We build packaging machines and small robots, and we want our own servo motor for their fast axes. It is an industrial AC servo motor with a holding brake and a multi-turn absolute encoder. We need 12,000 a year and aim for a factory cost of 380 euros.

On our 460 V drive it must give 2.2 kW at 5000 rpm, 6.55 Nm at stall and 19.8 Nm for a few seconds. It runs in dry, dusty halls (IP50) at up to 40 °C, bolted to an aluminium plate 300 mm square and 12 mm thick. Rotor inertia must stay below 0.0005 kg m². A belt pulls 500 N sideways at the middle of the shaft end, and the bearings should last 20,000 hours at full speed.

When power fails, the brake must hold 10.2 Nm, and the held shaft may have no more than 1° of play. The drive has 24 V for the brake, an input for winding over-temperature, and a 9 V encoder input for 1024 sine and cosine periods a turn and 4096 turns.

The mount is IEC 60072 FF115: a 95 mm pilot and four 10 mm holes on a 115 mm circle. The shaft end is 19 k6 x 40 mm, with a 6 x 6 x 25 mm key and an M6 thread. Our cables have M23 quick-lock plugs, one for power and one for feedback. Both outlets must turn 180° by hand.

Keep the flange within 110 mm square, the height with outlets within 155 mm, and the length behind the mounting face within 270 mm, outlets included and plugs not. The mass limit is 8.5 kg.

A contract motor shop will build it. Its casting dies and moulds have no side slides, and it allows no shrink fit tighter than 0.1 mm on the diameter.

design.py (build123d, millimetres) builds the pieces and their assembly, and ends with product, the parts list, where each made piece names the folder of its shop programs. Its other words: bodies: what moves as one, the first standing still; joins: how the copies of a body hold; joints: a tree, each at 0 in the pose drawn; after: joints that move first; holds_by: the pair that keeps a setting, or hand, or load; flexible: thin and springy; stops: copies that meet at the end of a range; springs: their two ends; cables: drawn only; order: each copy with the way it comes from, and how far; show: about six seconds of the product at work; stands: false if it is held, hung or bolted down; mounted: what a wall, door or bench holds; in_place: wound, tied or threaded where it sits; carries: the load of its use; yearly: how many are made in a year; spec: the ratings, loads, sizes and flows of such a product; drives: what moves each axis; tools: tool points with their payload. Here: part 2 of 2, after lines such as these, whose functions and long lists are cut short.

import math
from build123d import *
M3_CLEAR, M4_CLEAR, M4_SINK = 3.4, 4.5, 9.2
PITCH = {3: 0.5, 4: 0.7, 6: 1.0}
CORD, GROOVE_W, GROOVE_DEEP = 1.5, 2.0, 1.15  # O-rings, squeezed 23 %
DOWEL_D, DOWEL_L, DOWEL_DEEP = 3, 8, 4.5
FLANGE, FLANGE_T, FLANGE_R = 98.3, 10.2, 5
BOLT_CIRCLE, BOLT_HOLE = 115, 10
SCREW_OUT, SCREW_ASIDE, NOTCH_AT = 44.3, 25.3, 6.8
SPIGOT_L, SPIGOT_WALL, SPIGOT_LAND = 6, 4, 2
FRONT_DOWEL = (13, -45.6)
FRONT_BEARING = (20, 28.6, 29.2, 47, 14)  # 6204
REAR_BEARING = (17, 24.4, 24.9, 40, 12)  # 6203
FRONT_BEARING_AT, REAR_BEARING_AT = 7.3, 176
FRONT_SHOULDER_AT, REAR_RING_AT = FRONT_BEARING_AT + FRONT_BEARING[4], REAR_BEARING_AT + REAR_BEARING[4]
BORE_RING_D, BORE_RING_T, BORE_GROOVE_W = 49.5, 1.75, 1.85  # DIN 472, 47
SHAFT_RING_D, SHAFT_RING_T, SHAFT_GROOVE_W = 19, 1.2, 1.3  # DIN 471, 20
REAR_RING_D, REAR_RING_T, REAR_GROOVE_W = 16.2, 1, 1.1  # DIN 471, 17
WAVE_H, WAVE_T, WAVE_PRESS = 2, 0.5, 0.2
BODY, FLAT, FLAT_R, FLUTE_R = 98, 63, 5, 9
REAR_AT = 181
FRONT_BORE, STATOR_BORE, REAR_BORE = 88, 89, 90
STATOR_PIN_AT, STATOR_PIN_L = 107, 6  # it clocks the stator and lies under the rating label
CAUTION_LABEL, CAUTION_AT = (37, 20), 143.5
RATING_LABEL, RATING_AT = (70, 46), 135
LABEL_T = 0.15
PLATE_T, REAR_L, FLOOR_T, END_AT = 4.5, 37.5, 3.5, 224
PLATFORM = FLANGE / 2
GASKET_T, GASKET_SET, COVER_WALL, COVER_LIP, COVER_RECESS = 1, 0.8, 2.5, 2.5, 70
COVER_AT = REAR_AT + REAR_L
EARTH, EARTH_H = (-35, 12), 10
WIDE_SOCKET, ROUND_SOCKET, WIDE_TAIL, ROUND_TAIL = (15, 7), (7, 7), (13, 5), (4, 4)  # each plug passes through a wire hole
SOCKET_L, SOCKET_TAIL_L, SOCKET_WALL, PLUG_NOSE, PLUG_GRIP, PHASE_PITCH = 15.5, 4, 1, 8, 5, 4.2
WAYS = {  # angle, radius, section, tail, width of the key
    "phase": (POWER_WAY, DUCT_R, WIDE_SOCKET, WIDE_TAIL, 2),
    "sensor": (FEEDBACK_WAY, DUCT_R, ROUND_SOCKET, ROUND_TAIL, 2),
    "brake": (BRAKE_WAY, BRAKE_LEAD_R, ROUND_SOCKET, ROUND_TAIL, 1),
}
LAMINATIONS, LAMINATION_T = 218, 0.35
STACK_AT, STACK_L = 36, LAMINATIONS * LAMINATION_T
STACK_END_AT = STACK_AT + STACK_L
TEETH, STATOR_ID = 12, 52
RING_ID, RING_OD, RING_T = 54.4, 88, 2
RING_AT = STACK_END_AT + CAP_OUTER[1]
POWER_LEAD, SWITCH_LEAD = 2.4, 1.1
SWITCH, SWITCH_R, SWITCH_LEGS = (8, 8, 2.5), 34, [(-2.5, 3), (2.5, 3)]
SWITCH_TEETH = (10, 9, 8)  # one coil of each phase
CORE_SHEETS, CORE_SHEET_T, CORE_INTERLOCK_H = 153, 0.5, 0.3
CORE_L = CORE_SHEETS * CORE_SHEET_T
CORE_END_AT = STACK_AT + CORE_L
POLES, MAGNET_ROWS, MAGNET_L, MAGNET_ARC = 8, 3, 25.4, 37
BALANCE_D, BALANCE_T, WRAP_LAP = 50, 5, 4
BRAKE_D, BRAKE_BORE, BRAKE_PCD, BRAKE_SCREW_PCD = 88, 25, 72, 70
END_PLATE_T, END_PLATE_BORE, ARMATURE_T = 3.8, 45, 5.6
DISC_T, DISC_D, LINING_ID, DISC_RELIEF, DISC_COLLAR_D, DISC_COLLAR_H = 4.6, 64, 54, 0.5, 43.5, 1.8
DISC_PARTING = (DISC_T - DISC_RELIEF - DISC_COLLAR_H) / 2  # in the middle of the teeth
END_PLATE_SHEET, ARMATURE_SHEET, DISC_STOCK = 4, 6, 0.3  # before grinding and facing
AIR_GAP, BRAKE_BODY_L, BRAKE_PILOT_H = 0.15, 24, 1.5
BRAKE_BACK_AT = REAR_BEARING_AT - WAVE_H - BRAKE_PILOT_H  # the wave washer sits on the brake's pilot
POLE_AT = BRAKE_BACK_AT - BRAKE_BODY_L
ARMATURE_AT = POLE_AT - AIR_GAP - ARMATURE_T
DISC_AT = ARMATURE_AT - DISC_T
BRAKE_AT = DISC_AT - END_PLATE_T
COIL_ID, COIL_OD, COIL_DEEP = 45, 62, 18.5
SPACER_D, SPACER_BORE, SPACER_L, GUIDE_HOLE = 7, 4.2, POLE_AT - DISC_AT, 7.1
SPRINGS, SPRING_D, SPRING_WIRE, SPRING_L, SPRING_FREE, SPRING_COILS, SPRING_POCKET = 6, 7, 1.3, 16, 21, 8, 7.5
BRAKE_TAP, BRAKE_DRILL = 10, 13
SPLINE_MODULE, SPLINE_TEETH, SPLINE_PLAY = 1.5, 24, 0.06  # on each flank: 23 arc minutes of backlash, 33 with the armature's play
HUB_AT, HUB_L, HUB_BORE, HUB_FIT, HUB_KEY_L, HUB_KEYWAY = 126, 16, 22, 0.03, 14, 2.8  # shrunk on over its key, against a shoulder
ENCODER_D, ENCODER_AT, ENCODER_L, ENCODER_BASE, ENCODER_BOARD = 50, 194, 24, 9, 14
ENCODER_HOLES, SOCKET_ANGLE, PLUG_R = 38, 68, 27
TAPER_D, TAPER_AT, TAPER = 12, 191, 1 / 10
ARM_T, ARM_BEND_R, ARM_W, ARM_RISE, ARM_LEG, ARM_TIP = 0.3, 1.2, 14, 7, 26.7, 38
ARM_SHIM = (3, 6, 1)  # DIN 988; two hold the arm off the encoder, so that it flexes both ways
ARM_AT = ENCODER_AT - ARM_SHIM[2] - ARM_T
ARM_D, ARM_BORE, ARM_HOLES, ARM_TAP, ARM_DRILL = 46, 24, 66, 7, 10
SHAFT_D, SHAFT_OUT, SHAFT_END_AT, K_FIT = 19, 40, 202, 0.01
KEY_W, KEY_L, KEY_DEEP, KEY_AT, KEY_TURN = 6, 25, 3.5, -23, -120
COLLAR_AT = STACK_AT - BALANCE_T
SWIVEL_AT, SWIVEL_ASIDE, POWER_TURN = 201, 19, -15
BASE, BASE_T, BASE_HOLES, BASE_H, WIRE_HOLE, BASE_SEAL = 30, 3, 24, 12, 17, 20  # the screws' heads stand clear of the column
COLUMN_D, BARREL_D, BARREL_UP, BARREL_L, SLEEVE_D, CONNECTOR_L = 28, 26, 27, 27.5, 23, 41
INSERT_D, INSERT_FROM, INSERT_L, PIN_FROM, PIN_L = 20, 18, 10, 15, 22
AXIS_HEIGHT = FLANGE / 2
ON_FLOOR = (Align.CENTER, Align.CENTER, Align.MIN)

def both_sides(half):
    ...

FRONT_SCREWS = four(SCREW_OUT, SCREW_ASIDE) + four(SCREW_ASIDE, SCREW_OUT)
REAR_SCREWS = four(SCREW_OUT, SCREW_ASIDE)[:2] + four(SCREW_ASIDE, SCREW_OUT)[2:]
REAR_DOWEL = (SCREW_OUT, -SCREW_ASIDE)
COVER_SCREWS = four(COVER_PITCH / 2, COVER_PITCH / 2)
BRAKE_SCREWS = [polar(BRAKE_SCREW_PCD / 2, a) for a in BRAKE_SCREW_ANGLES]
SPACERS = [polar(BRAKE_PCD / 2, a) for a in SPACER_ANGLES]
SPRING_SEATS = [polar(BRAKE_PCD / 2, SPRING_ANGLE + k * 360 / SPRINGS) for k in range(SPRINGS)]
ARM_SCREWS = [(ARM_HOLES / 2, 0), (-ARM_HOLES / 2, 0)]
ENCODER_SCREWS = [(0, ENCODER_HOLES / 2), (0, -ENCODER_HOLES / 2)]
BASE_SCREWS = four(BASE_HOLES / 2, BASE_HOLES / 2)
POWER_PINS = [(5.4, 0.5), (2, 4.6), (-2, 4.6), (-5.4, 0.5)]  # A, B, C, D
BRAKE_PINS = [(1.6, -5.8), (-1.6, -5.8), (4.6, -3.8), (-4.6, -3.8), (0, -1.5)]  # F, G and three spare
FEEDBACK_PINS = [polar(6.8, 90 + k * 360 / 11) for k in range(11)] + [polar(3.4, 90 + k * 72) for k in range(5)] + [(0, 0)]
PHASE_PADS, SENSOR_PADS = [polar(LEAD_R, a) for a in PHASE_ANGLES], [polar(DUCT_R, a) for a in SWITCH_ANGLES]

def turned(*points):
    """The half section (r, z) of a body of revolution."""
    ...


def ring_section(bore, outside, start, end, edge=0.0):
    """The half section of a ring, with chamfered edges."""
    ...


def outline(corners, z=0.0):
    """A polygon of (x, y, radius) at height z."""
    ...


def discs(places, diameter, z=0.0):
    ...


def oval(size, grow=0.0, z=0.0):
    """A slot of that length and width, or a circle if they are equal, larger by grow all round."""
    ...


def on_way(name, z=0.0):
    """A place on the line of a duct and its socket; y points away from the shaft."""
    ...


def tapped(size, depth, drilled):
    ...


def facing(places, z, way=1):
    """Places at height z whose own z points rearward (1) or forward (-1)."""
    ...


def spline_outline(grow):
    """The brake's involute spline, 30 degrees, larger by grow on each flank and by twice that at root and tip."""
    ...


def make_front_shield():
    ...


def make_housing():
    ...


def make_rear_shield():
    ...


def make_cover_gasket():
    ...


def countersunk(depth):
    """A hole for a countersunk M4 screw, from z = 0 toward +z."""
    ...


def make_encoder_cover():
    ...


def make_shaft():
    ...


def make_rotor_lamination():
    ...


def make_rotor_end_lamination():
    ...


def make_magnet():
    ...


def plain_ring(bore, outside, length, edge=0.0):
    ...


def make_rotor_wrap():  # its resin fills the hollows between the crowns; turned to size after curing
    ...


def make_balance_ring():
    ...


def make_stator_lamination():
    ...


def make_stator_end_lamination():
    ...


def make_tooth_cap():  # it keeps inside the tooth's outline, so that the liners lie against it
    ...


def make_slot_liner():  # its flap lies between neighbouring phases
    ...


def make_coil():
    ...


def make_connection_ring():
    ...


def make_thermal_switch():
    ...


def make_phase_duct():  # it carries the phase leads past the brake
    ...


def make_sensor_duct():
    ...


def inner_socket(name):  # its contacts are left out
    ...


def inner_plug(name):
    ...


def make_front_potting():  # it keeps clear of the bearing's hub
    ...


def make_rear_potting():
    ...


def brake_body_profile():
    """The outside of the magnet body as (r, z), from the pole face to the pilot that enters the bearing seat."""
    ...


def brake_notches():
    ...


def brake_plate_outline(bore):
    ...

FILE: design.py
def make_brake_body():
    with BuildPart() as body:
        revolve(turned((BRAKE_BORE / 2, 0), *brake_body_profile(), (BRAKE_BORE / 2, BRAKE_BODY_L + BRAKE_PILOT_H)), Axis.Z)
        revolve(ring_section(COIL_ID, COIL_OD, 0, COIL_DEEP), Axis.Z, mode=Mode.SUBTRACT)
        extrude(discs(SPRING_SEATS, SPRING_POCKET), amount=SPRING_L - AIR_GAP, mode=Mode.SUBTRACT)
        extrude(on_way("brake") * oval(ROUND_TAIL), amount=BRAKE_BODY_L, mode=Mode.SUBTRACT)
        extrude(brake_notches(), amount=BRAKE_BODY_L, mode=Mode.SUBTRACT)
        with Locations(facing(SPACERS, 0) + facing(BRAKE_SCREWS, BRAKE_BODY_L, -1)):
            add(tapped(4, BRAKE_TAP, BRAKE_DRILL), mode=Mode.SUBTRACT)
    return body.part


def make_brake_coil():
    with BuildPart() as coil:
        revolve(ring_section(COIL_ID + 0.3, COIL_OD - 0.3, 0.5, COIL_DEEP, 0.3), Axis.Z)
    return coil.part


def make_armature():
    with BuildPart() as armature:
        extrude(brake_plate_outline(BRAKE_BORE), amount=ARMATURE_T)
        extrude(discs(SPACERS, GUIDE_HOLE), amount=ARMATURE_T, mode=Mode.SUBTRACT)
    return armature.part


def make_brake_end_plate():
    with BuildPart() as plate:
        extrude(brake_plate_outline(END_PLATE_BORE), amount=END_PLATE_T)
        with Locations(*SPACERS):
            add(countersunk(END_PLATE_T), mode=Mode.SUBTRACT)
    return plate.part


def make_brake_spacer():
    with BuildPart() as spacer:
        Cylinder(SPACER_D / 2, SPACER_L, align=ON_FLOOR)
        chamfer(spacer.edges().filter_by(GeomType.CIRCLE).sort_by(Axis.Z)[0], 0.3)
        Hole(SPACER_BORE / 2)
    return spacer.part


def make_brake_spring():
    with BuildPart() as spring:
        revolve(ring_section(SPRING_D - 2 * SPRING_WIRE, SPRING_D, 0, SPRING_L), Axis.Z)
    return spring.part


def friction_pressing():  # with stock on both rubbing faces; a collar lengthens the teeth
    r, lining, collar, front, back = DISC_D / 2, LINING_ID / 2, DISC_COLLAR_D / 2, -DISC_STOCK, DISC_T + DISC_STOCK
    tip, root = (SPLINE_MODULE * (SPLINE_TEETH / 2 + k) for k in (-0.8, 0.8))
    with BuildPart() as disc:
        revolve(turned((0, 1 - DISC_COLLAR_H), (tip, 1 - DISC_COLLAR_H), (root, -DISC_COLLAR_H),  # lead-in of the teeth
                       (collar - 0.2, -DISC_COLLAR_H), (collar, DISC_RELIEF), (lining - 1, DISC_RELIEF), (lining + 0.6, front), (r - 0.1, front),
                       (r, DISC_PARTING), (r - 0.1, back), (lining + 0.6, back), (lining - 1, DISC_T - DISC_RELIEF), (0, DISC_T - DISC_RELIEF)), Axis.Z)
        extrude(spline_outline(SPLINE_PLAY), amount=DISC_T, both=True, mode=Mode.SUBTRACT)
    return disc.part


def make_friction_disc():  # faced, because its thickness sets the air gap
    with BuildPart() as disc:
        add(friction_pressing())
        for start in (-1, DISC_T):
            revolve(ring_section(LINING_ID - 4, DISC_D + 1, start, start + 1), Axis.Z, mode=Mode.SUBTRACT)
    return disc.part


def hub_bore(diameter):
    with BuildSketch() as bore:
        Circle(diameter / 2)
        RectangleRounded(KEY_W, HUB_BORE / 2 + HUB_KEYWAY, 0.25, align=(Align.CENTER, Align.MIN))  # JS9 of DIN 6885
    return bore.sketch


def make_brake_hub():
    with BuildPart() as hub:
        extrude(spline_outline(0), amount=HUB_L)
        # lead-in of the teeth, ending in a flat for the punch
        root, tip = (SPLINE_MODULE * (SPLINE_TEETH / 2 + k) for k in (-0.4, 0.35))
        revolve(turned((root, HUB_L), (tip, HUB_L - 0.8), (tip + 1, HUB_L - 0.8), (tip + 1, HUB_L)), Axis.Z, mode=Mode.SUBTRACT)
        extrude(hub_bore(HUB_BORE), amount=HUB_L, mode=Mode.SUBTRACT)
    return hub.part


# ================================================================ encoder
def make_torque_arm():  # stiff about the shaft, soft along and across it
    with BuildPart() as arm:
        low, high, leg = ARM_T, ARM_RISE + ARM_T, ARM_LEG
        inside, outside = ARM_BEND_R, ARM_BEND_R + ARM_T
        half = [(leg + ARM_T, 0, outside), (leg + ARM_T, ARM_RISE, inside), (ARM_TIP, ARM_RISE, 0), (ARM_TIP, high, 0), (leg, high, outside), (leg, low, inside)]
        extrude(Plane.XZ * outline(both_sides(half)), amount=ARM_D, both=True)
        extrude(torque_arm_plan(0), amount=high, mode=Mode.INTERSECT)
    return arm.part


def torque_arm_plan(longer):
    """The arm seen along the shaft; its blank has wings that are longer."""
    with BuildSketch() as plan:
        Circle(ARM_D / 2)
        Rectangle(2 * (ARM_TIP + longer), ARM_W)
        fillet(plan.vertices(), 2)
        Circle(ARM_BORE / 2, mode=Mode.SUBTRACT)
        with Locations(*ENCODER_SCREWS):
            Circle(M3_CLEAR / 2, mode=Mode.SUBTRACT)
        with PolarLocations(ARM_HOLES / 2 + longer, 2):  # slots to trim the encoder's zero
            SlotCenterToCenter(3, M3_CLEAR, rotation=90, mode=Mode.SUBTRACT)
    return plan.sketch


def make_encoder_body():
    r = ENCODER_D / 2
    with BuildPart() as body:
        revolve(turned((8.05, 0), (r, 0), (r, ENCODER_BOARD), (r - 3, ENCODER_BOARD), (r - 3, ENCODER_BASE), (8.05, ENCODER_BASE)), Axis.Z)
        extrude(discs(ENCODER_SCREWS, 3), amount=7, mode=Mode.SUBTRACT)
    return body.part


def make_encoder_shaft():
    start, floor, top = TAPER_AT - ENCODER_AT, SHAFT_END_AT - ENCODER_AT + 1, ENCODER_BASE + 3
    with BuildPart() as shaft:
        revolve(turned((TAPER_D / 2, start), (9.5, start), (9.5, -0.1), (8, -0.1), (8, ENCODER_BASE + 0.1), (11, ENCODER_BASE + 0.1), (11, top - 1),
                       (7, top - 1), (7, top), (M4_CLEAR / 2, top), (M4_CLEAR / 2, floor), ((TAPER_D - TAPER * (floor - start)) / 2, floor)), Axis.Z)
    return shaft.part


def make_code_disc():
    return plain_ring(14, 40, 1)


def make_encoder_board():
    with BuildPart() as board:
        revolve(ring_section(12, ENCODER_D - 3.4, 0, 1.2), Axis.Z)
        with Locations((0, 0, 1.2)):
            with PolarLocations(15, 4, 70, 290):  # read head, interpolator, turn counter, memory
                Box(7, 7, 1.6, align=ON_FLOOR)
        with Locations((PLUG_R - 8, 0, 1.2)):  # keyed socket
            Box(6, 14, 5.6, align=ON_FLOOR)
        with Locations((PLUG_R, 0, 4)):
            add(make_encoder_plug(), mode=Mode.SUBTRACT)
    return board.part


def make_encoder_cap():
    r, high = ENCODER_D / 2, ENCODER_L - ENCODER_BOARD
    with BuildPart() as cap:
        revolve(turned((r - 1.5, 0), (r, 0), (r, high - 1), (r - 1, high), (4.5, high), (4.5, high - 1.5), (r - 1.5, high - 1.5)), Axis.Z)
        with Locations((r, 0, 0)):
            Box(10, 15, 7.2, align=ON_FLOOR, mode=Mode.SUBTRACT)
    return cap.part


def make_encoder_plug():
    with BuildPart() as plug:
        Box(9.5, 12, 3, align=(Align.MAX, Align.CENTER, Align.CENTER))
        Box(9.5, 2, 2.1, align=(Align.MAX, Align.CENTER, Align.MIN))
        Box(1.5, 13.5, 4.2, align=(Align.MAX, Align.CENTER, Align.CENTER))
    return plug.part


# ================================================================ connectors: z is the swivel's axis, the mouth points along x
def make_connector_base():
    with BuildPart() as base:
        with BuildSketch():
            RectangleRounded(BASE, BASE, 2.7)
        extrude(amount=BASE_H + 6)
        revolve(turned((WIRE_HOLE / 2, 0), (BASE, 0), (BASE, BASE_T), (18, BASE_T), (14.5, 8), (11.5, BASE_H - 1.5), (11.5, BASE_H), (10, BASE_H),
                       (10, BASE_H + 3), (10.8, BASE_H + 3), (10.8, BASE_H + 5), (WIRE_HOLE / 2, BASE_H + 5)), Axis.Z, mode=Mode.INTERSECT)
        extrude(discs(BASE_SCREWS, 6.6, BASE_T), amount=BASE_H, mode=Mode.SUBTRACT)
        extrude(discs(BASE_SCREWS, 3.2), amount=BASE_T, mode=Mode.SUBTRACT)
        revolve(ring_section(BASE_SEAL - 0.5, BASE_SEAL - 0.5 + 2 * GROOVE_W, 0, GROOVE_DEEP), Axis.Z, mode=Mode.SUBTRACT)
    return base.part


def make_connector_elbow():
    mouth = Plane.YZ.shift_origin((0, 0, BARREL_UP))
    top, column = BARREL_UP + BARREL_D / 2, COLUMN_D / 2
    mitre = Plane((1, 0, BARREL_UP + 1), z_dir=(1, 0, 1))
    with BuildPart() as barrel:
        with BuildSketch(mouth.offset(-column)):
            Circle(BARREL_D / 2)
        extrude(amount=column + BARREL_L)
        chamfer(barrel.edges().sort_by(Axis.X)[-1], 0.8)
        with Locations(mouth.offset(column + 1.5)):  # seam of the clamping ring
            add(plain_ring(BARREL_D - 0.6, BARREL_D + 1, 0.6), mode=Mode.SUBTRACT)
        with Locations((0, 0, top - 0.5)):  # raised band along its top
            Box(COLUMN_D + 2, 6, 1.4)
        split(bisect_by=mitre.offset(-1.2))
    with BuildPart() as elbow:
        revolve(turned((0, BASE_H + 0.05), (column - 1.8, BASE_H + 0.05), (column, BASE_H + 2), (column, top), (0, top)), Axis.Z)
        split(bisect_by=mitre, keep=Keep.BOTTOM)
        add(barrel.part)
        # the lid down its back
        with BuildPart() as lid:
            with Locations((2.3 - column, 0, BASE_H + 1.5)):
                Box(7, 10, top - BASE_H - 1.3, align=ON_FLOOR)
            fillet(lid.edges(), 1.5)
            with Locations((-1.2 - column, 0, top - 2.5)):  # seam under its head
                Box(0.8, 12, 0.5, mode=Mode.SUBTRACT)
        # passage for the wires and seat on the base
        revolve(turned((0, BASE_H), (10.05, BASE_H), (10.05, BASE_H + 2.95), (10.85, BASE_H + 2.95), (10.85, BASE_H + 5.05), (10, BASE_H + 5.05),
                       (10, BARREL_UP + 4), (6, BARREL_UP + 9), (0, BARREL_UP + 9)), Axis.Z, mode=Mode.SUBTRACT)
        with BuildSketch(mouth):
            Circle(INSERT_D / 2 - 0.5)
        extrude(amount=BARREL_L, mode=Mode.SUBTRACT)
        with BuildSketch(mouth.offset(INSERT_FROM)):
            Circle(SLEEVE_D / 2 - 0.5)
        extrude(amount=BARREL_L, mode=Mode.SUBTRACT)
    return elbow.part


def make_connector_sleeve():
    r = SLEEVE_D / 2
    with BuildPart() as sleeve:
        revolve(turned((INSERT_D / 2, INSERT_FROM), (r - 0.5, INSERT_FROM), (r - 0.5, BARREL_L), (r, BARREL_L), (r, BARREL_L + 0.8),
                       (r + 0.8, BARREL_L + 0.8), (r + 0.8, BARREL_L + 2), (r, BARREL_L + 2.6),
                       (r, CONNECTOR_L - 0.8), (r - 0.8, CONNECTOR_L), (INSERT_D / 2, CONNECTOR_L)), Axis.Z)
        with Locations((0, 0, BARREL_L + 3)):  # quick-lock flats
            with PolarLocations(r + 0.5, 3, 30):
                Box(2, 10, CONNECTOR_L, align=ON_FLOOR, mode=Mode.SUBTRACT)
        with Locations((0, INSERT_D / 2 - 0.3, INSERT_FROM + INSERT_L)):  # key for the plug
            Box(2, 1.4, 10, align=ON_FLOOR)
    return sleeve.part


def connector_insert(*contacts):
    with BuildPart() as insert:
        Cylinder(INSERT_D / 2, INSERT_L, align=ON_FLOOR)
        for places, diameter in contacts:
            extrude(discs(places, diameter), amount=INSERT_L, mode=Mode.SUBTRACT)
    return insert.part


def contact_pin(diameter):
    r, crimp = diameter / 2, INSERT_FROM - PIN_FROM
    with BuildPart() as pin:
        revolve(turned((0, 0), (r + 0.4, 0), (r + 0.4, crimp), (r, crimp), (r, PIN_L - r), (r / 3, PIN_L), (0, PIN_L)), Axis.Z)
    return pin.part


# ================================================================ standard parts
def cap_screw(size, length):  # ISO 4762
    r, (head, key) = size / 2, {3: (2.75, 2.5), 4: (3.5, 3)}[size]
    with BuildPart() as screw:
        revolve(turned((0, -length), (0.77 * r, -length), (r, 0.24 * r - length), (r, 0), (head, 0), (head, 0.9 * size), (0.9 * head, size), (0, size)), Axis.Z)
        with BuildSketch(Plane.XY.offset(size)):
            RegularPolygon(key / 2, 6, major_radius=False)
        extrude(amount=-0.55 * size, mode=Mode.SUBTRACT)
    return screw.part


def sunk_screw(length):  # ISO 10642, M4
    with BuildPart() as screw:
        revolve(turned((0, -length), (1.6, -length), (2, 0.4 - length), (2, -2.48), (4.48, 0), (0, 0)), Axis.Z)
        with BuildSketch():
            RegularPolygon(1.25, 6, major_radius=False)
        extrude(amount=-1.8, mode=Mode.SUBTRACT)
    return screw.part


def pan_screw(size, length):  # ISO 7045
    r, (head, high) = size / 2, {3: (2.8, 2.4), 4: (4, 3.1)}[size]
    with BuildPart() as screw:
        revolve(turned((0, -length), (0.76 * r, -length), (r, 0.24 * r - length), (r, 0), (head, 0), (head, high), (0, high)), Axis.Z)
        fillet(screw.edges().sort_by(Axis.Z)[-1], high / 2)
        with BuildSketch(Plane.XY.offset(high)):
            Rectangle(size, 0.7)
            Rectangle(0.7, size)
        extrude(amount=-0.6 * high, mode=Mode.SUBTRACT)
    return screw.part


def dowel_pin(length):  # ISO 2338
    with BuildPart() as dowel:
        Cylinder(DOWEL_D / 2, length, align=ON_FLOOR)
        chamfer(dowel.edges().filter_by(GeomType.CIRCLE), 0.3)
    return dowel.part


def parallel_key(length):  # DIN 6885 A
    with BuildPart() as key:
        with BuildSketch(Plane.ZX):
            SlotOverall(length, KEY_W)
        extrude(amount=KEY_W)
        chamfer(key.edges().filter_by(Plane.ZX), 0.3)
    return key.part


def o_ring(bore):
    with BuildPart() as ring:
        Torus((bore + CORD) / 2, CORD / 2)
    return ring.part


def retaining_ring(groove, free_edge, thickness):
    """DIN 471 or DIN 472 as fitted: from the groove's diameter to the free edge, with two lugs at +x."""
    lug_r = free_edge / 2 + math.copysign(0.3, free_edge - groove)
    lugs = [(math.sqrt(lug_r ** 2 - 4.5 ** 2), side * 4.5) for side in (1, -1)]
    with BuildPart() as ring:
        with BuildSketch():
            Circle(max(groove, free_edge) / 2)
            Circle(min(groove, free_edge) / 2, mode=Mode.SUBTRACT)
            with Locations(*lugs):
                Circle(2.2)
                Circle(1, mode=Mode.SUBTRACT)
            Rectangle(groove, 4, align=(Align.MIN, Align.CENTER), mode=Mode.SUBTRACT)
        extrude(amount=thickness)
    return ring.part


def make_wave_washer():  # three waves
    rise = (WAVE_H + WAVE_PRESS - WAVE_T) / 2
    with BuildPart() as washer:
        for start in (0, 180):
            heights = {a: rise * (1 + math.cos(math.radians(3 * a))) for a in range(start, start + 181, 10)}
            loft([ring_section(33, 39, z, z + WAVE_T).rotate(Axis.Z, a) for a, z in heights.items()], ruled=True)
    return washer.part


def make_earth_lug():
    with BuildPart() as lug:
        with BuildSketch():
            Circle(4)
            Rectangle(8, 4, align=(Align.MIN, Align.CENTER))
            Circle(4.3 / 2, mode=Mode.SUBTRACT)
        extrude(amount=0.8)
        extrude(discs([(7, 0)], 4.4), amount=5)  # crimp barrel
    return lug.part


def make_toothed_washer():  # DIN 6798 A
    with BuildPart() as washer:
        revolve(ring_section(4.3, 8, 0, 0.5), Axis.Z)
        with PolarLocations(4, 10):
            Box(2, 0.6, 2, mode=Mode.SUBTRACT)
    return washer.part


def label(size):
    with BuildPart() as film:
        with BuildSketch():
            RectangleRounded(*size, 3)
        extrude(amount=LABEL_T)
    return film.part


# ================================================================ places
MOTOR = Location(Plane((0, 0, AXIS_HEIGHT), x_dir=(0, 1, 0), z_dir=(1, 0, 0)))
ROTOR = MOTOR * Rot(0, 0, KEY_TURN)
REAR = MOTOR * Pos(0, 0, REAR_AT)
FLIP = Rot(0, 180, 0)
TOOTH_PLACES = [MOTOR * Rot(0, 0, k * 360 / TEETH) * Pos(0, 0, STACK_AT) for k in range(TEETH)]
SOCKET = MOTOR * Pos(0, 0, ENCODER_AT + ENCODER_BOARD) * Rot(0, 0, SOCKET_ANGLE)
BASES = [Pos(SWIVEL_AT, side * SWIVEL_ASIDE, AXIS_HEIGHT + PLATFORM) for side in (-1, 1)]
ELBOWS = [BASES[0] * Rot(0, 0, POWER_TURN), BASES[1]]
MOUTHS = [elbow * Pos(0, 0, BARREL_UP) * Location(Plane.YZ) for elbow in ELBOWS]
LUG = REAR * Pos(*EARTH, EARTH_H + 0.5) * Rot(0, 0, 60)
INNER_SOCKETS = {name: MOTOR * on_way(name, BRAKE_BACK_AT) for name in WAYS}
INNER_PLUGS = {name: place * Pos(0, 0, SOCKET_L) for name, place in INNER_SOCKETS.items()}
SUNK = (M4_SINK - 8.96) / 2  # a countersunk head lies this far below its face
MAGNET_PITCH = CORE_L / MAGNET_ROWS


def at(z, places=((0, 0),), way=1):
    return [MOTOR * place for place in facing(places, z, way)]


if __name__ == "__main__":
    stator_lamination, rotor_lamination, magnet = make_stator_lamination(), make_rotor_lamination(), make_magnet()
    tooth_cap, slot_liner, coil, balance_ring = make_tooth_cap(), make_slot_liner(), make_coil(), make_balance_ring()
    stator_end_lamination, thermal_switch = make_stator_end_lamination(), make_thermal_switch()
    spacer, spring, dowel = make_brake_spacer(), make_brake_spring(), dowel_pin(DOWEL_L)
    base, elbow, sleeve, base_seal = make_connector_base(), make_connector_elbow(), make_connector_sleeve(), o_ring(BASE_SEAL)
    thick_pin, thin_pin, shim = contact_pin(2), contact_pin(1), plain_ring(*ARM_SHIM)
    m4x12, m4x20, m3x8, m3x6 = cap_screw(4, 12), cap_screw(4, 20), cap_screw(3, 8), pan_screw(3, 6)
    sunk_m4x12, sunk_m4x20 = sunk_screw(12), sunk_screw(20)
    assembly = Compound(children=[
        MOTOR * Pos(0, 0, FLANGE_T) * make_housing(),  # Housing-1
        MOTOR * make_front_shield(),  # Front shield-1
        REAR * make_rear_shield(),  # Rear shield-1
        MOTOR * Pos(0, 0, COVER_AT) * make_encoder_cover(),  # Encoder cover-1
        REAR * Pos(0, 0, REAR_L + (GASKET_SET - GASKET_T) / 2) * make_cover_gasket(),  # Cover gasket-1
        MOTOR * Pos(0, 0, FLANGE_T + SPIGOT_LAND + GROOVE_W / 2) * o_ring(FRONT_BORE - 2.5),  # Front O-ring-1
        REAR * Pos(0, 0, -SPIGOT_LAND - GROOVE_W / 2) * o_ring(REAR_BORE - 2.5),  # Rear O-ring-1
        *[place * dowel for place in at(FLANGE_T - DOWEL_L / 2, [FRONT_DOWEL]) + at(REAR_AT - DOWEL_L / 2, [REAR_DOWEL])],  # Dowel
        *[place * m4x12 for place in at(NOTCH_AT, FRONT_SCREWS, -1)],  # Front screw
        *[place * m4x12 for place in at(REAR_AT + PLATE_T, REAR_SCREWS)],  # Rear screw
        *[place * sunk_m4x12 for place in at(END_AT - SUNK, COVER_SCREWS)],  # Cover screw
        Pos(CAUTION_AT, -BODY / 2, AXIS_HEIGHT) * Rot(90, 0, 0) * label(CAUTION_LABEL),  # Caution label-1
        Pos(RATING_AT, 0, AXIS_HEIGHT - BODY / 2) * FLIP * label(RATING_LABEL),  # Rating label-1

        Pos(STATOR_PIN_AT, 0, AXIS_HEIGHT - BODY / 2) * dowel_pin(STATOR_PIN_L),  # Stator pin-1
        *[tooth * stator_end_lamination for tooth in TOOTH_PLACES],  # Stator end lamination
        *[tooth * Pos(0, 0, n * LAMINATION_T) * stator_lamination for tooth in TOOTH_PLACES for n in range(1, LAMINATIONS)],  # Stator lamination
        *[tooth * end * tooth_cap for tooth in TOOTH_PLACES for end in (FLIP, Pos(0, 0, STACK_L))],  # Tooth cap
        *[tooth * Pos(0, 0, STACK_L / 2) * side * slot_liner for tooth in TOOTH_PLACES for side in (Location(), FLIP)],  # Slot liner
        *[tooth * coil for tooth in TOOTH_PLACES],  # Coil
        MOTOR * Pos(0, 0, RING_AT) * make_connection_ring(),  # Connection ring-1
        *[TOOTH_PLACES[k] * Pos(0, SWITCH_R, RING_AT - STACK_AT) * thermal_switch for k in SWITCH_TEETH],  # Thermal switch
        MOTOR * on_way("phase", RING_AT + RING_T) * make_phase_duct(),  # Phase duct-1
        MOTOR * on_way("sensor", RING_AT + RING_T) * make_sensor_duct(),  # Sensor duct-1
        MOTOR * Pos(0, 0, STACK_AT) * FLIP * make_front_potting(),  # Front potting-1
        MOTOR * Pos(0, 0, STACK_END_AT) * make_rear_potting(),  # Rear potting-1

        ROTOR * make_shaft(),  # Shaft-1
        ROTOR * Pos(0, SHAFT_D / 2 - KEY_DEEP, KEY_AT) * parallel_key(KEY_L),  # Drive key-1
        ROTOR * Pos(0, 0, STACK_AT) * make_rotor_end_lamination(),  # Rotor end lamination-1
        *[ROTOR * Pos(0, 0, STACK_AT + n * CORE_SHEET_T) * rotor_lamination for n in range(1, CORE_SHEETS)],  # Rotor lamination
        *[ROTOR * Rot(0, 0, k * 360 / POLES) * Pos(0, 0, STACK_AT + row * MAGNET_PITCH) * magnet for row in range(MAGNET_ROWS) for k in range(POLES)],  # Magnet
        ROTOR * Pos(0, 0, STACK_AT - WRAP_LAP) * make_rotor_wrap(),  # Rotor wrap-1
        *[ROTOR * Pos(0, 0, z) * balance_ring for z in (COLLAR_AT, CORE_END_AT)],  # Balance ring

        ROTOR * Pos(0, 0, FRONT_BEARING_AT) * plain_ring(*FRONT_BEARING[:2], FRONT_BEARING[4], 0.5),  # Front bearing inner-1
        MOTOR * Pos(0, 0, FRONT_BEARING_AT) * plain_ring(*FRONT_BEARING[2:], 0.5),  # Front bearing outer-1
        ROTOR * Pos(0, 0, REAR_BEARING_AT) * plain_ring(*REAR_BEARING[:2], REAR_BEARING[4], 0.5),  # Rear bearing inner-1
        MOTOR * Pos(0, 0, REAR_BEARING_AT) * plain_ring(*REAR_BEARING[2:], 0.5),  # Rear bearing outer-1
        MOTOR * Pos(0, 0, FRONT_BEARING_AT - BORE_RING_T) * Rot(0, 0, 20) * retaining_ring(BORE_RING_D, 42, BORE_RING_T),  # Bore circlip-1
        ROTOR * Pos(0, 0, FRONT_BEARING_AT - SHAFT_RING_T) * retaining_ring(SHAFT_RING_D, 23.6, SHAFT_RING_T),  # Shaft circlip-1
        ROTOR * Pos(0, 0, REAR_RING_AT) * retaining_ring(REAR_RING_D, 20.2, REAR_RING_T),  # Rear circlip-1
        MOTOR * Pos(0, 0, REAR_BEARING_AT - WAVE_H - WAVE_PRESS / 2) * make_wave_washer(),  # Wave washer-1

        ROTOR * Pos(0, 0, HUB_AT) * make_brake_hub(),  # Brake hub-1
        ROTOR * Pos(0, HUB_BORE / 2 - KEY_DEEP, HUB_AT + HUB_L / 2) * parallel_key(HUB_KEY_L),  # Hub key-1
        ROTOR * Pos(0, 0, DISC_AT) * make_friction_disc(),  # Friction disc-1
        MOTOR * Pos(0, 0, BRAKE_AT) * make_brake_end_plate(),  # Brake end plate-1
        MOTOR * Pos(0, 0, ARMATURE_AT) * make_armature(),  # Armature-1
        MOTOR * Pos(0, 0, POLE_AT) * make_brake_body(),  # Brake body-1
        MOTOR * Pos(0, 0, POLE_AT) * make_brake_coil(),  # Brake coil-1
        *[place * spring for place in at(POLE_AT - AIR_GAP, SPRING_SEATS)],  # Brake spring
        *[place * spacer for place in at(DISC_AT, SPACERS)],  # Brake spacer
        *[place * sunk_m4x20 for place in at(BRAKE_AT + SUNK, SPACERS, -1)],  # Spacer screw
        *[place * m4x20 for place in at(REAR_AT + FLOOR_T, BRAKE_SCREWS)],  # Brake screw

        MOTOR * Pos(0, 0, ENCODER_AT) * make_encoder_body(),  # Encoder body-1
        ROTOR * Pos(0, 0, ENCODER_AT) * make_encoder_shaft(),  # Encoder shaft-1
        ROTOR * Pos(0, 0, ENCODER_AT + ENCODER_BASE + 2) * make_code_disc(),  # Code disc-1
        SOCKET * make_encoder_board(),  # Encoder board-1
        SOCKET * make_encoder_cap(),  # Encoder cap-1
        SOCKET * Pos(PLUG_R, 0, 4) * make_encoder_plug(),  # Encoder plug-1
        ROTOR * Pos(0, 0, ENCODER_AT + ENCODER_BASE + 3) * m4x12,  # Taper screw-1
        MOTOR * Pos(0, 0, ARM_AT) * make_torque_arm(),  # Torque arm-1
        *[place * shim for place in at(ARM_AT + ARM_T, ENCODER_SCREWS)],  # Arm shim
        *[place * m3x6 for place in at(ARM_AT, ENCODER_SCREWS, -1) + at(ARM_AT + ARM_RISE + ARM_T, ARM_SCREWS)],  # Arm screw

        INNER_SOCKETS["phase"] * inner_socket("phase"),  # Phase socket-1
        INNER_PLUGS["phase"] * inner_plug("phase"),  # Phase plug-1
        INNER_SOCKETS["sensor"] * inner_socket("sensor"),  # Sensor socket-1
        INNER_PLUGS["sensor"] * inner_plug("sensor"),  # Sensor plug-1
        INNER_SOCKETS["brake"] * inner_socket("brake"),  # Brake socket-1
        INNER_PLUGS["brake"] * inner_plug("brake"),  # Brake plug-1
        REAR * Pos(*EARTH, EARTH_H) * make_toothed_washer(),  # Toothed washer-1
        LUG * make_earth_lug(),  # Earth lug-1
        LUG * Pos(0, 0, 0.8) * pan_screw(4, 8),  # Earth screw-1
        *[place * Pos(0, 0, GROOVE_DEEP / 2) * base_seal for place in BASES],  # Connector O-ring
        *[place * Pos(x, y, BASE_T) * m3x8 for place in BASES for x, y in BASE_SCREWS],  # Connector screw
        BASES[0] * base,  # Power base-1
        ELBOWS[0] * elbow,  # Power elbow-1
        MOUTHS[0] * sleeve,  # Power sleeve-1
        MOUTHS[0] * Pos(0, 0, INSERT_FROM) * connector_insert((POWER_PINS, 2), (BRAKE_PINS, 1)),  # Power insert-1
        *[MOUTHS[0] * Pos(x, y, PIN_FROM) * thick_pin for x, y in POWER_PINS],  # Power contact
        *[MOUTHS[0] * Pos(x, y, PIN_FROM) * thin_pin for x, y in BRAKE_PINS],  # Brake contact
        BASES[1] * base,  # Feedback base-1
        ELBOWS[1] * elbow,  # Feedback elbow-1
        MOUTHS[1] * sleeve,  # Feedback sleeve-1
        MOUTHS[1] * Pos(0, 0, INSERT_FROM) * connector_insert((FEEDBACK_PINS, 1)),  # Feedback insert-1
        *[MOUTHS[1] * Pos(x, y, PIN_FROM) * thin_pin for x, y in FEEDBACK_PINS],  # Feedback contact
    ])


# ================================================================ wiring and assembly
def way_point(x, y, z, heading=(0, 0, 1)):
    """A point of a cable, given across, up and along the shaft."""
    return ["frame", [z, x, AXIS_HEIGHT + y], [heading[2], heading[0], heading[1]]]


def to_contact(connector, aside, back, pin):
    """Up through a connector's base, and round the elbow to the crimp of one contact."""
    crimp = MOUTHS[connector] * Pos(*pin, PIN_FROM)
    return [way_point(BASES[connector].position.Y + aside, PLATFORM - 2, SWIVEL_AT + back, (0, 1, 0)),
            way_point(BASES[connector].position.Y + aside, PLATFORM + BASE_H + 2, SWIVEL_AT + back, (0, 1, 0)),
            [("power connector", "feedback connector")[connector], list(crimp.position), list(crimp.z_axis.direction)]]

def along(place):
    """A point of a cable that runs along the z of a place."""
    return ["frame", list(place.position), list(place.z_axis.direction)]


def through_duct(name, pad, aside):
    """From a pad of the connection ring, inside a duct, to the tail of its socket."""
    return [way_point(*pad, RING_AT + RING_T), along(INNER_SOCKETS[name] * Pos(aside, 0, -SOCKET_TAIL_L))]


def from_plug(name, aside):
    return [along(INNER_PLUGS[name] * Pos(aside, 0, PLUG_GRIP))]


def wire(diameter, colour, *ways):
    return {"d": diameter, "finish": f"{colour} plastic", "through": [point for way in ways for point in way]}


def copies(name, count, first=1):
    return [f"{name}-{n}" for n in range(first, first + count)]


def put(names, way=None, travel=0):
    names = [names] if isinstance(names, str) else names
    return {"put": names, "from": list(way), "travel": travel} if way else {"put": names}


def bought(name, finish, **more):
    return {"bought": name, "finish": finish, **more}


FRONT, BACK, TOP = (-1, 0, 0), (1, 0, 0), (0, 0, 1)
KEY_WAY = tuple(ROTOR.y_axis.direction)
STACKS = [[f"Stator end lamination-{k + 1}", *copies("Stator lamination", LAMINATIONS - 1, k * (LAMINATIONS - 1) + 1)] for k in range(TEETH)]
CORE, MAGNETS = ["Rotor end lamination-1", *copies("Rotor lamination", CORE_SHEETS - 1)], copies("Magnet", POLES * MAGNET_ROWS)
SWITCHES = copies("Thermal switch", len(SWITCH_TEETH))
POWER_HEAD = ["Power elbow-1", "Power sleeve-1", "Power insert-1", *copies("Power contact", 4), *copies("Brake contact", 5)]
FEEDBACK_HEAD = ["Feedback elbow-1", "Feedback sleeve-1", "Feedback insert-1", *copies("Feedback contact", 17)]
ENCODER_PARTS = ["Encoder body-1", "Encoder shaft-1", "Code disc-1", "Encoder board-1", "Encoder cap-1"]
ENCODER = "optical multi-turn absolute encoder 9 V 0.7 W, 1024 sine and cosine periods, 4096 turns, taper 1:10"
POWER = "swivelling angled quick-lock receptacle M23, power and brake, 9 contacts, 630 V 30 A"
FEEDBACK = "swivelling angled quick-lock receptacle M23, feedback, 17 contacts"
LOCKED = [(copies("Front screw", 8) + copies("Rear screw", 4), "Housing-1"), (copies("Spacer screw", 3) + copies("Brake screw", 3), "Brake body-1"),
          (copies("Cover screw", 4) + copies("Connector screw", 8) + copies("Arm screw", 2, 3), "Rear shield-1"),
          (copies("Arm screw", 2), "Encoder body-1"), (["Taper screw-1"], "Shaft-1")]
PAINT = "#0b1220 paint"


def wound_tooth(k):
    aside = TOOTH_PLACES[k].x_axis.direction
    return {"group": f"tooth {k + 1}", "steps": [
        # the die presses each sheet into the one before, and delivers the stack finished
        put(STACKS[k][0]), *[put(sheet, BACK, 2) for sheet in STACKS[k][1:]],
        put(f"Slot liner-{2 * k + 1}", aside, 12), put(f"Slot liner-{2 * k + 2}", -aside, 12),
        put(f"Tooth cap-{2 * k + 1}", FRONT, 10), put(f"Tooth cap-{2 * k + 2}", BACK, 10),
        {"put": [f"Coil-{k + 1}"], "in_place": "wound"}]}


product = {
    "name": "AC servo motor with brake and multi-turn encoder, 2.2 kW, flange FF115",
    "yearly": 12000,
    "pieces": {
        "Housing": {"folder": "housing", "material": "aluminium 6063-T6", "finish": PAINT},
        "Front shield": {"folder": "front_shield", "material": "aluminium A380", "finish": "aluminium"},
        "Rear shield": {"folder": "rear_shield", "material": "aluminium A380", "finish": PAINT},
        "Encoder cover": {"folder": "encoder_cover", "material": "aluminium A380", "finish": PAINT},
        "Cover gasket": {"folder": "cover_gasket", "material": "rubber NBR", "finish": "black rubber"},
        "Shaft": {"folder": "shaft", "material": "steel C45", "finish": "steel"},
        # both strips are bought annealed and with C5 insulation on both faces; the stator's flux alternates, so it takes the thin, low-loss grade
        "Stator lamination": {"folder": "stator_lamination", "material": "electrical steel M270-35A", "finish": "steel"},
        "Stator end lamination": {"folder": "stator_end_lamination", "material": "electrical steel M270-35A", "finish": "steel"},
        "Rotor lamination": {"folder": "rotor_lamination", "material": "electrical steel M400-50A", "finish": "steel"},
        "Rotor end lamination": {"folder": "rotor_end_lamination", "material": "electrical steel M400-50A", "finish": "steel"},
        "Phase duct": {"folder": "phase_duct", "material": "PBT-GF30 V0", "finish": "black plastic"},
        "Sensor duct": {"folder": "sensor_duct", "material": "phenolic laminate", "finish": "#7a4a22 plastic"},
        "Tooth cap": {"folder": "tooth_cap", "material": "PBT-GF30 V0", "finish": "black plastic"},
        "Coil": {"folder": "coil", "material": "copper", "finish": "copper", "flexible": True},
        "Connection ring": {"folder": "connection_ring", "material": "FR4", "finish": "green plastic"},
        "Balance ring": {"folder": "balance_ring", "material": "aluminium 6061-T6", "finish": "aluminium"},
        "Brake body": {"folder": "brake_body", "material": "mild steel S235", "finish": "zinc steel"},
        "Armature": {"folder": "armature", "material": "mild steel S235", "finish": "blackened steel"},
        "Brake end plate": {"folder": "brake_end_plate", "material": "mild steel S235", "finish": "blackened steel"},
        "Brake spacer": {"folder": "brake_spacer", "material": "stainless steel 303", "finish": "stainless steel"},
        "Brake spring": {"folder": "brake_spring", "material": "spring steel", "finish": "steel"},
        "Friction disc": {"folder": "friction_disc", "material": "bakelite", "finish": "#4a3b2c plastic"},
        "Brake hub": {"folder": "brake_hub", "material": "sintered steel", "finish": "steel"},
        "Torque arm": {"folder": "torque_arm", "material": "stainless spring steel 301", "finish": "stainless steel"},

        "Magnet": bought("sintered NdFeB crowned arc magnet N42SH, 4 x 25.4, coated, oriented through its thickness, unmagnetised",
                         "nickel", material="NdFeB", grams=10.4),
        "Rotor wrap": bought("resin-impregnated glass banding tape, wound and cured", "#d9d6b8 plastic", material="glass fibre", grams=19),
        "Slot liner": bought("creased aramid slot insulation paper 0.25, cut to length", "#efe6c8 plastic", material="aramid paper", grams=0.5),
        "Front potting": bought("heat-conducting epoxy potting resin, class H, 45 g", "#6b4a1e plastic", material="epoxy", grams=45),
        "Rear potting": bought("heat-conducting epoxy potting resin, class H, 75 g", "#6b4a1e plastic", material="epoxy", grams=75),
        "Thermal switch": bought("insulated bimetal thermal cut-out 150 C, normally closed", "white plastic", grams=1),
        "Brake coil": bought("encapsulated brake coil 24 V DC 15 W, 1030 turns", "copper", grams=135),
        # balls, cage and seals count with the outer rings
        "Front bearing inner": bought("BEARING 6204", "steel"),
        "Front bearing outer": bought("BEARING 6204", "blackened steel"),
        "Rear bearing inner": bought("BEARING 6203", "steel"),
        "Rear bearing outer": bought("BEARING 6203", "blackened steel"),
        "Bore circlip": bought("circlip DIN 472 47 x 1.75", "steel", material="spring steel", flexible=True),
        "Shaft circlip": bought("circlip DIN 471 20 x 1.2", "blackened steel", material="spring steel", flexible=True),
        "Rear circlip": bought("circlip DIN 471 17 x 1", "blackened steel", material="spring steel", flexible=True),
        "Wave washer": bought("wave spring washer 33 x 39 x 0.5, free height 3.5", "blackened steel", material="spring steel", flexible=True),
        "Drive key": bought("parallel key DIN 6885 A 6 x 6 x 25", "steel", material="steel C45"),
        "Hub key": bought("parallel key DIN 6885 A 6 x 6 x 14", "steel", material="steel C45"),
        "Encoder body": bought(ENCODER, "aluminium", grams=95, threads=[
            {"male": False, "d": 3, "pitch": PITCH[3], "from": [x, y, 0], "to": [x, y, 7]} for x, y in ENCODER_SCREWS]),
        "Encoder shaft": bought(ENCODER, "stainless steel", grams=18),
        "Code disc": bought(ENCODER, "clear", grams=3),
        "Encoder board": bought(ENCODER, "green plastic", grams=12),
        "Encoder cap": bought(ENCODER, "black plastic", grams=7),
        "Arm shim": bought("shim ring DIN 988 3 x 6 x 1", "steel", material="spring steel"),
        "Encoder plug": bought("keyed crimp plug, 8 contacts, pitch 1.25", "white plastic", grams=1),
        **{f"{side} {part}": bought(unit, finish, grams=grams) for side, unit in (("Power", POWER), ("Feedback", FEEDBACK))
           for part, finish, grams in (("base", PAINT, 30), ("elbow", PAINT, 60), ("sleeve", "nickel", 14), ("insert", "black plastic", 4))},
        "Power contact": bought(POWER, "gold", grams=0.7),
        "Brake contact": bought(POWER, "gold", grams=0.2),
        "Feedback contact": bought(FEEDBACK, "gold", grams=0.2),
        "Phase socket": bought("keyed crimp socket, 3 contacts of 2 mm, pitch 4.2, 600 V, 15 A lasting, 30 A for a minute, 150 C", "white plastic", grams=3),
        "Phase plug": bought("keyed crimp plug with friction lock, 3 contacts of 2 mm, pitch 4.2, 600 V, 15 A lasting, 30 A for a minute, 150 C", "white plastic", grams=2),
        **{f"{name} {part}": bought(f"round keyed crimp {part} with friction lock, 2 contacts, 3 A, 150 C, coding {code}", f"{colour} plastic", grams=0.7)
           for name, code, colour in (("Sensor", "A", "white"), ("Brake", "B", "blue")) for part in ("socket", "plug")},
        "Earth lug": bought("angled crimp ring terminal M4, 1.5 mm2", "tin", material="copper"),
        "Toothed washer": bought("toothed lock washer DIN 6798 A 4.3", "zinc steel", material="spring steel"),
        "Caution label": bought("self-adhesive polyester label 37 x 20", "white plastic", material="PET"),
        "Rating label": bought("self-adhesive polyester label 70 x 46", "white plastic", material="PET"),
        "Front O-ring": {"bought": "ORING 85.5x1.5"},
        "Rear O-ring": {"bought": "ORING 87.5x1.5"},
        "Connector O-ring": {"bought": "ORING 20x1.5"},
        "Dowel": {"bought": "ISO2338 3x8"},
        "Stator pin": {"bought": "ISO2338 3x6"},
        "Front screw": bought("ISO4762 M4x12", "blackened steel"),
        "Rear screw": bought("ISO4762 M4x12", "blackened steel"),
        "Cover screw": bought("ISO10642 M4x12", "blackened steel"),
        "Connector screw": bought("ISO4762 M3x8", "blackened steel"),
        "Spacer screw": {"bought": "ISO10642 M4x20"},
        "Brake screw": {"bought": "ISO4762 M4x20"},
        "Taper screw": {"bought": "ISO4762 M4x12"},
        "Arm screw": {"bought": "ISO7045 M3x6"},
        "Earth screw": {"bought": "ISO7045 M4x8"},
    },
    "bodies": {
        "frame": ["Housing-1"],
        # the friction disc turns with the rotor and also floats along its spline
        "rotor": ["Shaft-1", "Drive key-1", *CORE, *MAGNETS, "Rotor wrap-1", *copies("Balance ring", 2), "Front bearing inner-1", "Rear bearing inner-1",
                  "Shaft circlip-1", "Rear circlip-1", "Brake hub-1", "Hub key-1", "Friction disc-1", "Encoder shaft-1", "Code disc-1", "Taper screw-1"],
        "armature": ["Armature-1"],
        "power connector": POWER_HEAD,
        "feedback connector": FEEDBACK_HEAD,
    },
    "joins": [
        # each lamination's pegs are pressed into the one before
        *[[b, a, "press"] for stack in (*STACKS, CORE) for a, b in zip(stack, stack[1:])],
        # one pour, under vacuum, runs through the slots and bonds teeth, caps, liners and coils; only its two ends are drawn
        *[[stack[end], resin, "glue"] for stack in STACKS for end, resin in ((0, "Front potting-1"), (-1, "Rear potting-1"))],
        *[[f"{name}-{2 * k + 1 + end}", STACKS[k][-end], "glue"] for k in range(TEETH) for end in (0, 1) for name in ("Tooth cap", "Slot liner")],
        *[[f"Coil-{k + 1}", other, how] for k in range(TEETH) for other, how in (("Front potting-1", "glue"), ("Connection ring-1", "solder"))],
        ["Front potting-1", "Housing-1", "glue"], ["Rear potting-1", "Housing-1", "glue"], ["Connection ring-1", "Rear potting-1", "glue"],
        *[[name, "Connection ring-1", "solder"] for name in SWITCHES],
        ["Stator pin-1", "Housing-1", "press"],
        *[[f"{name} duct-1", other, "glue"] for name in ("Phase", "Sensor") for other in ("Rear potting-1", f"{name} socket-1")],
        *[[name, "Shaft-1", "press"] for name in (*CORE, *copies("Balance ring", 2), "Front bearing inner-1", "Rear bearing inner-1",
                                                  "Drive key-1", "Hub key-1", "Brake hub-1")],
        *[["Rotor wrap-1", name, "glue"] for name in (*MAGNETS, *copies("Balance ring", 2))],
        ["Brake coil-1", "Brake body-1", "glue"], ["Brake socket-1", "Brake body-1", "glue"],
        # threadlocker, medium strength, so that the screws can be undone
        *[[screw, into, "glue"] for screws, into in LOCKED for screw in screws],
        # plugs hold by the friction of their contacts and locks, and pull out by hand
        ["Encoder plug-1", "Encoder board-1", "press"], *[[f"{name.title()} plug-1", f"{name.title()} socket-1", "press"] for name in WAYS],
        ["Caution label-1", "Housing-1", "glue"], ["Rating label-1", "Housing-1", "glue"],
    ],
    "joints": [
        {"name": "shaft", "type": "hinge", "on": "frame", "moves": "rotor", "at": [0, 0, AXIS_HEIGHT], "axis": [1, 0, 0], "after": {"brake": AIR_GAP}},
        {"name": "brake", "type": "slide", "on": "frame", "moves": "armature", "at": [ARMATURE_AT, 0, AXIS_HEIGHT], "axis": [1, 0, 0], "range": [0, AIR_GAP]},
        {"name": "power swivel", "type": "hinge", "on": "frame", "moves": "power connector", "at": list(BASES[0].position), "axis": [0, 0, 1],
         "range": [-180 - POWER_TURN, -POWER_TURN], "holds_by": ["Power base-1", "Power elbow-1"]},
        {"name": "feedback swivel", "type": "hinge", "on": "frame", "moves": "feedback connector", "at": list(BASES[1].position), "axis": [0, 0, 1],
         "range": [0, 180], "holds_by": ["Feedback base-1", "Feedback elbow-1"]},
    ],
    "stops": [{"joint": "brake", "at": 0, "between": ["Armature-1", "Friction disc-1"]},
              {"joint": "brake", "at": AIR_GAP, "between": ["Armature-1", "Brake body-1"]}],
    # Six springs of 98 N, two faces at 29.6 mm and a friction of 0.35, the least specified for the disc's compound, hold 12.2 N m;
    # the rated 10.2 N m needs a friction of 0.3.
    # At 130 C and 21.6 V the coil has 415 ampere-turns. It pulls 930 N across the widest new gap, 0.19, and 650 N across 0.3;
    # it frees the brake up to 0.33, which leaves 0.14 for wear at the least.
    "springs": [{"copy": f"Brake spring-{n + 1}", "from": way_point(x, y, POLE_AT - AIR_GAP + SPRING_L)[:2],
                 "to": ["armature", way_point(x, y, POLE_AT - AIR_GAP)[1]]} for n, (x, y) in enumerate(SPRING_SEATS)],
    # 4 pole pairs, 116 turns a phase and 0.91 mWb a tooth give 0.635 N m a peak ampere. Rated is the stall torque; 4.2 N m at full speed.
    "drives": [{"joint": "shaft", "by": ["Coil-1", "Magnet-1"], "rated": 6.55, "peak": 19.8, "speed": 30000, "brake": True}],
    "tools": [{"on": "Shaft-1", "at": [-SHAFT_OUT / 2, 0, AXIS_HEIGHT], "payload_kg": 51}],
    # Supply rails; their sources and fuses, the brake's suppressor, the emergency stop and safe torque off are in the drive's cabinet.
    #   460 V three-phase, 7.3 A rms at stall, 23 A rms for seconds at the peak torque:
    #     power A, B, C -> 1.5 mm2 leads -> keyed plug -> phase duct -> connection ring -> four coils a phase, in star
    #   24 V DC, 0.64 A, brake output: power F, G -> keyed plug -> brake coil
    #   9 V DC, 80 mA, feedback input: feedback 11, 12, with sine 1, 2, cosine 3, 4 and data 5, 6 -> keyed plug -> encoder
    #   thermal input: feedback 13, 14 -> keyed plug -> sensor duct -> connection ring -> three normally closed switches in series, one a phase
    "cables": [
        *[wire(POWER_LEAD, colour, way) for n, colour in enumerate(("brown", "black", "blue")) for way in (
            through_duct("phase", PHASE_PADS[n], PHASE_PITCH * (1 - n)),
            from_plug("phase", PHASE_PITCH * (1 - n)) + to_contact(0, 5.4 - 2.8 * n, 2, POWER_PINS[n]))],
        wire(POWER_LEAD, "green", [along(LUG * Pos(7, 0, 5)), way_point(-25, 19.5, SWIVEL_AT + 7, (1, 0.4, 0.3)), way_point(-19, 29, SWIVEL_AT + 8, (0, 1, 0))],
             to_contact(0, -5.6, 3.5, POWER_PINS[3])),
        *[wire(1.3, colour, way) for colour, side, pin in (("red", 1, BRAKE_PINS[0]), ("black", -1, BRAKE_PINS[1])) for way in (
            [along(INNER_SOCKETS["brake"] * Pos(side, 0, z)) for z in (COIL_DEEP - BRAKE_BODY_L, -SOCKET_TAIL_L)],
            from_plug("brake", side) + [way_point(-20.6, 26, SWIVEL_AT - side, (0.1, 1, 0.1))] + to_contact(0, -3, -side, pin))],
        *[wire(SWITCH_LEAD, "white", way) for n, side in enumerate((1, -1)) for way in (
            through_duct("sensor", SENSOR_PADS[n], side), from_plug("sensor", side) + to_contact(1, side, -1, FEEDBACK_PINS[12 + n]))],
        *[wire(0.9, colour, [["frame", list((SOCKET * Pos(PLUG_R, 1.25 * (3.5 - n), 4)).position), list(SOCKET.x_axis.direction)]],
               to_contact(1, 1.2 * (n - 3.5), 3.5, FEEDBACK_PINS[pin - 1]))
          for n, (colour, pin) in enumerate((("black", 1), ("white", 2), ("red", 3), ("yellow", 4), ("green", 5), ("grey", 6), ("orange", 11), ("blue", 12)))],
    ],
    "order": [
        wound_tooth(0), put("@tooth 1"),
        *[step for k in range(1, TEETH) for step in (wound_tooth(k), put(f"@tooth {k + 1}", BACK, 110))],
        put(SWITCHES, BACK, 15), put("Connection ring-1", BACK, 15),
        put(["Phase duct-1", "Sensor duct-1"], BACK, 50), put(["Phase socket-1", "Sensor socket-1"], BACK, 15),
        {"group": "housing", "steps": [put("Housing-1"), put("Stator pin-1", (0, 0, -1), 10)]}, put("@housing", FRONT, 170),
        {"put": ["Front potting-1"], "in_place": "poured"}, {"put": ["Rear potting-1"], "in_place": "poured"},
        put("Dowel-1", FRONT, 10), put("Dowel-2", BACK, 10),
        {"group": "rotor and front shield", "steps": [
            put("Shaft-1"), put("Balance ring-1", BACK, 175),
            {"group": "rotor core", "steps": [put(CORE[0]), *[put(sheet, BACK, 2) for sheet in CORE[1:]]]},
            put("@rotor core", BACK, 170), put("Balance ring-2", BACK, 95),
            *[put(name, (ROTOR * Rot(0, 0, n * 360 / POLES)).x_axis.direction, 12) for n, name in enumerate(MAGNETS)],
            {"put": ["Rotor wrap-1"], "in_place": "wound"},
            put("Hub key-1", KEY_WAY, 25), put("Brake hub-1", BACK, 80),
            # The rotor is now balanced, and magnetised in an eight-pole pulse fixture: north and south outward by turns, north under the drive key.
            {"group": "front shield", "steps": [
                put("Front shield-1"), put(["Front bearing outer-1", "Front bearing inner-1"], FRONT, 30),
                put("Bore circlip-1", FRONT, 15), put("Front O-ring-1", BACK, 15)]},
            put("@front shield", FRONT, 70), put("Shaft circlip-1", FRONT, 55)]},
        put("@rotor and front shield", FRONT, 200), put(copies("Front screw", 8), FRONT, 25),
        {"group": "rear shield", "steps": [
            put("Rear shield-1"), put("Rear O-ring-1", FRONT, 15),
            {"group": "brake", "steps": [
                put("Brake body-1"), put("Brake coil-1", FRONT, 25), put("Brake socket-1", BACK, 10),
                put(copies("Brake spring", SPRINGS), FRONT, 20), put("Armature-1", FRONT, 10),
                put(copies("Brake spacer", 3), FRONT, 12), put("Friction disc-1", FRONT, 12), put("Brake end plate-1", FRONT, 10),
                put(copies("Spacer screw", 3), FRONT, 30)]},
            put("@brake", FRONT, 25), put(copies("Brake screw", 3), BACK, 65)]},
        # With 24 V on its socket the brake is free and its disc floats. A centre holds the shaft through the empty bearing seat,
        # and the shaft is rocked until the spline meshes. The shield slides home unpressed, and the ducts' sockets come up through their windows.
        put("@rear shield", BACK, 75), put(copies("Rear screw", 4), BACK, 50),
        # Only then is the bearing pressed on, by its inner ring, with the drive end on an anvil.
        put("Wave washer-1", BACK, 50), put(["Rear bearing outer-1", "Rear bearing inner-1"], BACK, 50), put("Rear circlip-1", BACK, 35),
        # The receptacles come wired; their plugs and the earth lug drop through the wire holes.
        put(copies("Connector O-ring", 2), TOP, 5),
        put(["Power base-1", *POWER_HEAD], TOP, 20), put(["Feedback base-1", *FEEDBACK_HEAD], TOP, 45),
        # All screws go straight down: the front ones as the elbows stand, the rear ones with the elbows swung forward.
        *[put(name, TOP, 50) if x < 0 else {"put": [name], "path": [[0, 0, 8.2], [5, math.copysign(1.5, y), 0]]}
          for name, (x, y) in zip(copies("Connector screw", 8), 2 * BASE_SCREWS)],
        put(["Phase plug-1", "Sensor plug-1", "Brake plug-1"], BACK, 40),
        put("Toothed washer-1", BACK, 35), put("Earth lug-1", BACK, 35), put("Earth screw-1", BACK, 40),
        {"group": "encoder", "steps": [
            put(ENCODER_PARTS), put(copies("Arm shim", 2), FRONT, 5), put("Torque arm-1", FRONT, 15), put(copies("Arm screw", 2), FRONT, 12)]},
        put("@encoder", BACK, 35), put("Taper screw-1", BACK, 30), put(copies("Arm screw", 2, 3), BACK, 30),
        {"put": ["Encoder plug-1"], "path": [list(SOCKET.x_axis.direction * 8), [15, 0, 0]]},
        put("Cover gasket-1", BACK, 10), put("Encoder cover-1", BACK, 30), put(copies("Cover screw", 4), BACK, 35),
        put("Caution label-1", (0, -1, 0), 5), put("Rating label-1", (0, 0, -1), 5), put("Drive key-1", KEY_WAY, 15),
    ],
    "show": [{"move": {"brake": AIR_GAP}, "seconds": 0.3}, {"move": {"shaft": 180}, "seconds": 0.8}, {"move": {"shaft": 90}, "seconds": 0.5},
             {"move": {"shaft": 1200}, "seconds": 2.4}, {"move": {"brake": 0}, "seconds": 0.3},
             {"move": {"power swivel": -180 - POWER_TURN, "feedback swivel": 180}, "seconds": 1.7}],
    "carries": [{"on": ["Shaft-1"], "newtons": 500}],
    "stands": False,
    "mounted": ["Front shield-1"],
    "spec": {"grams": 7300, "size": [None, FLANGE, 140], "volts": 460, "watts": 2200, "ip": 50,
             "work": [{"drive": "brake", "by": "motor", "out": "brake", "travel": AIR_GAP, "newtons": 0, "rated": 930}],
             "mates": [["Front shield-1", f"PCD {BOLT_CIRCLE}"], ["Shaft-1", "M6"]],
             "loads": [{"on": "Shaft-1", "newtons": 500, "way": [0, 0, -1], "at": [-SHAFT_OUT / 2, 0, AXIS_HEIGHT]},
                       {"joint": "shaft", "newton_metres": 19.8}]},
}
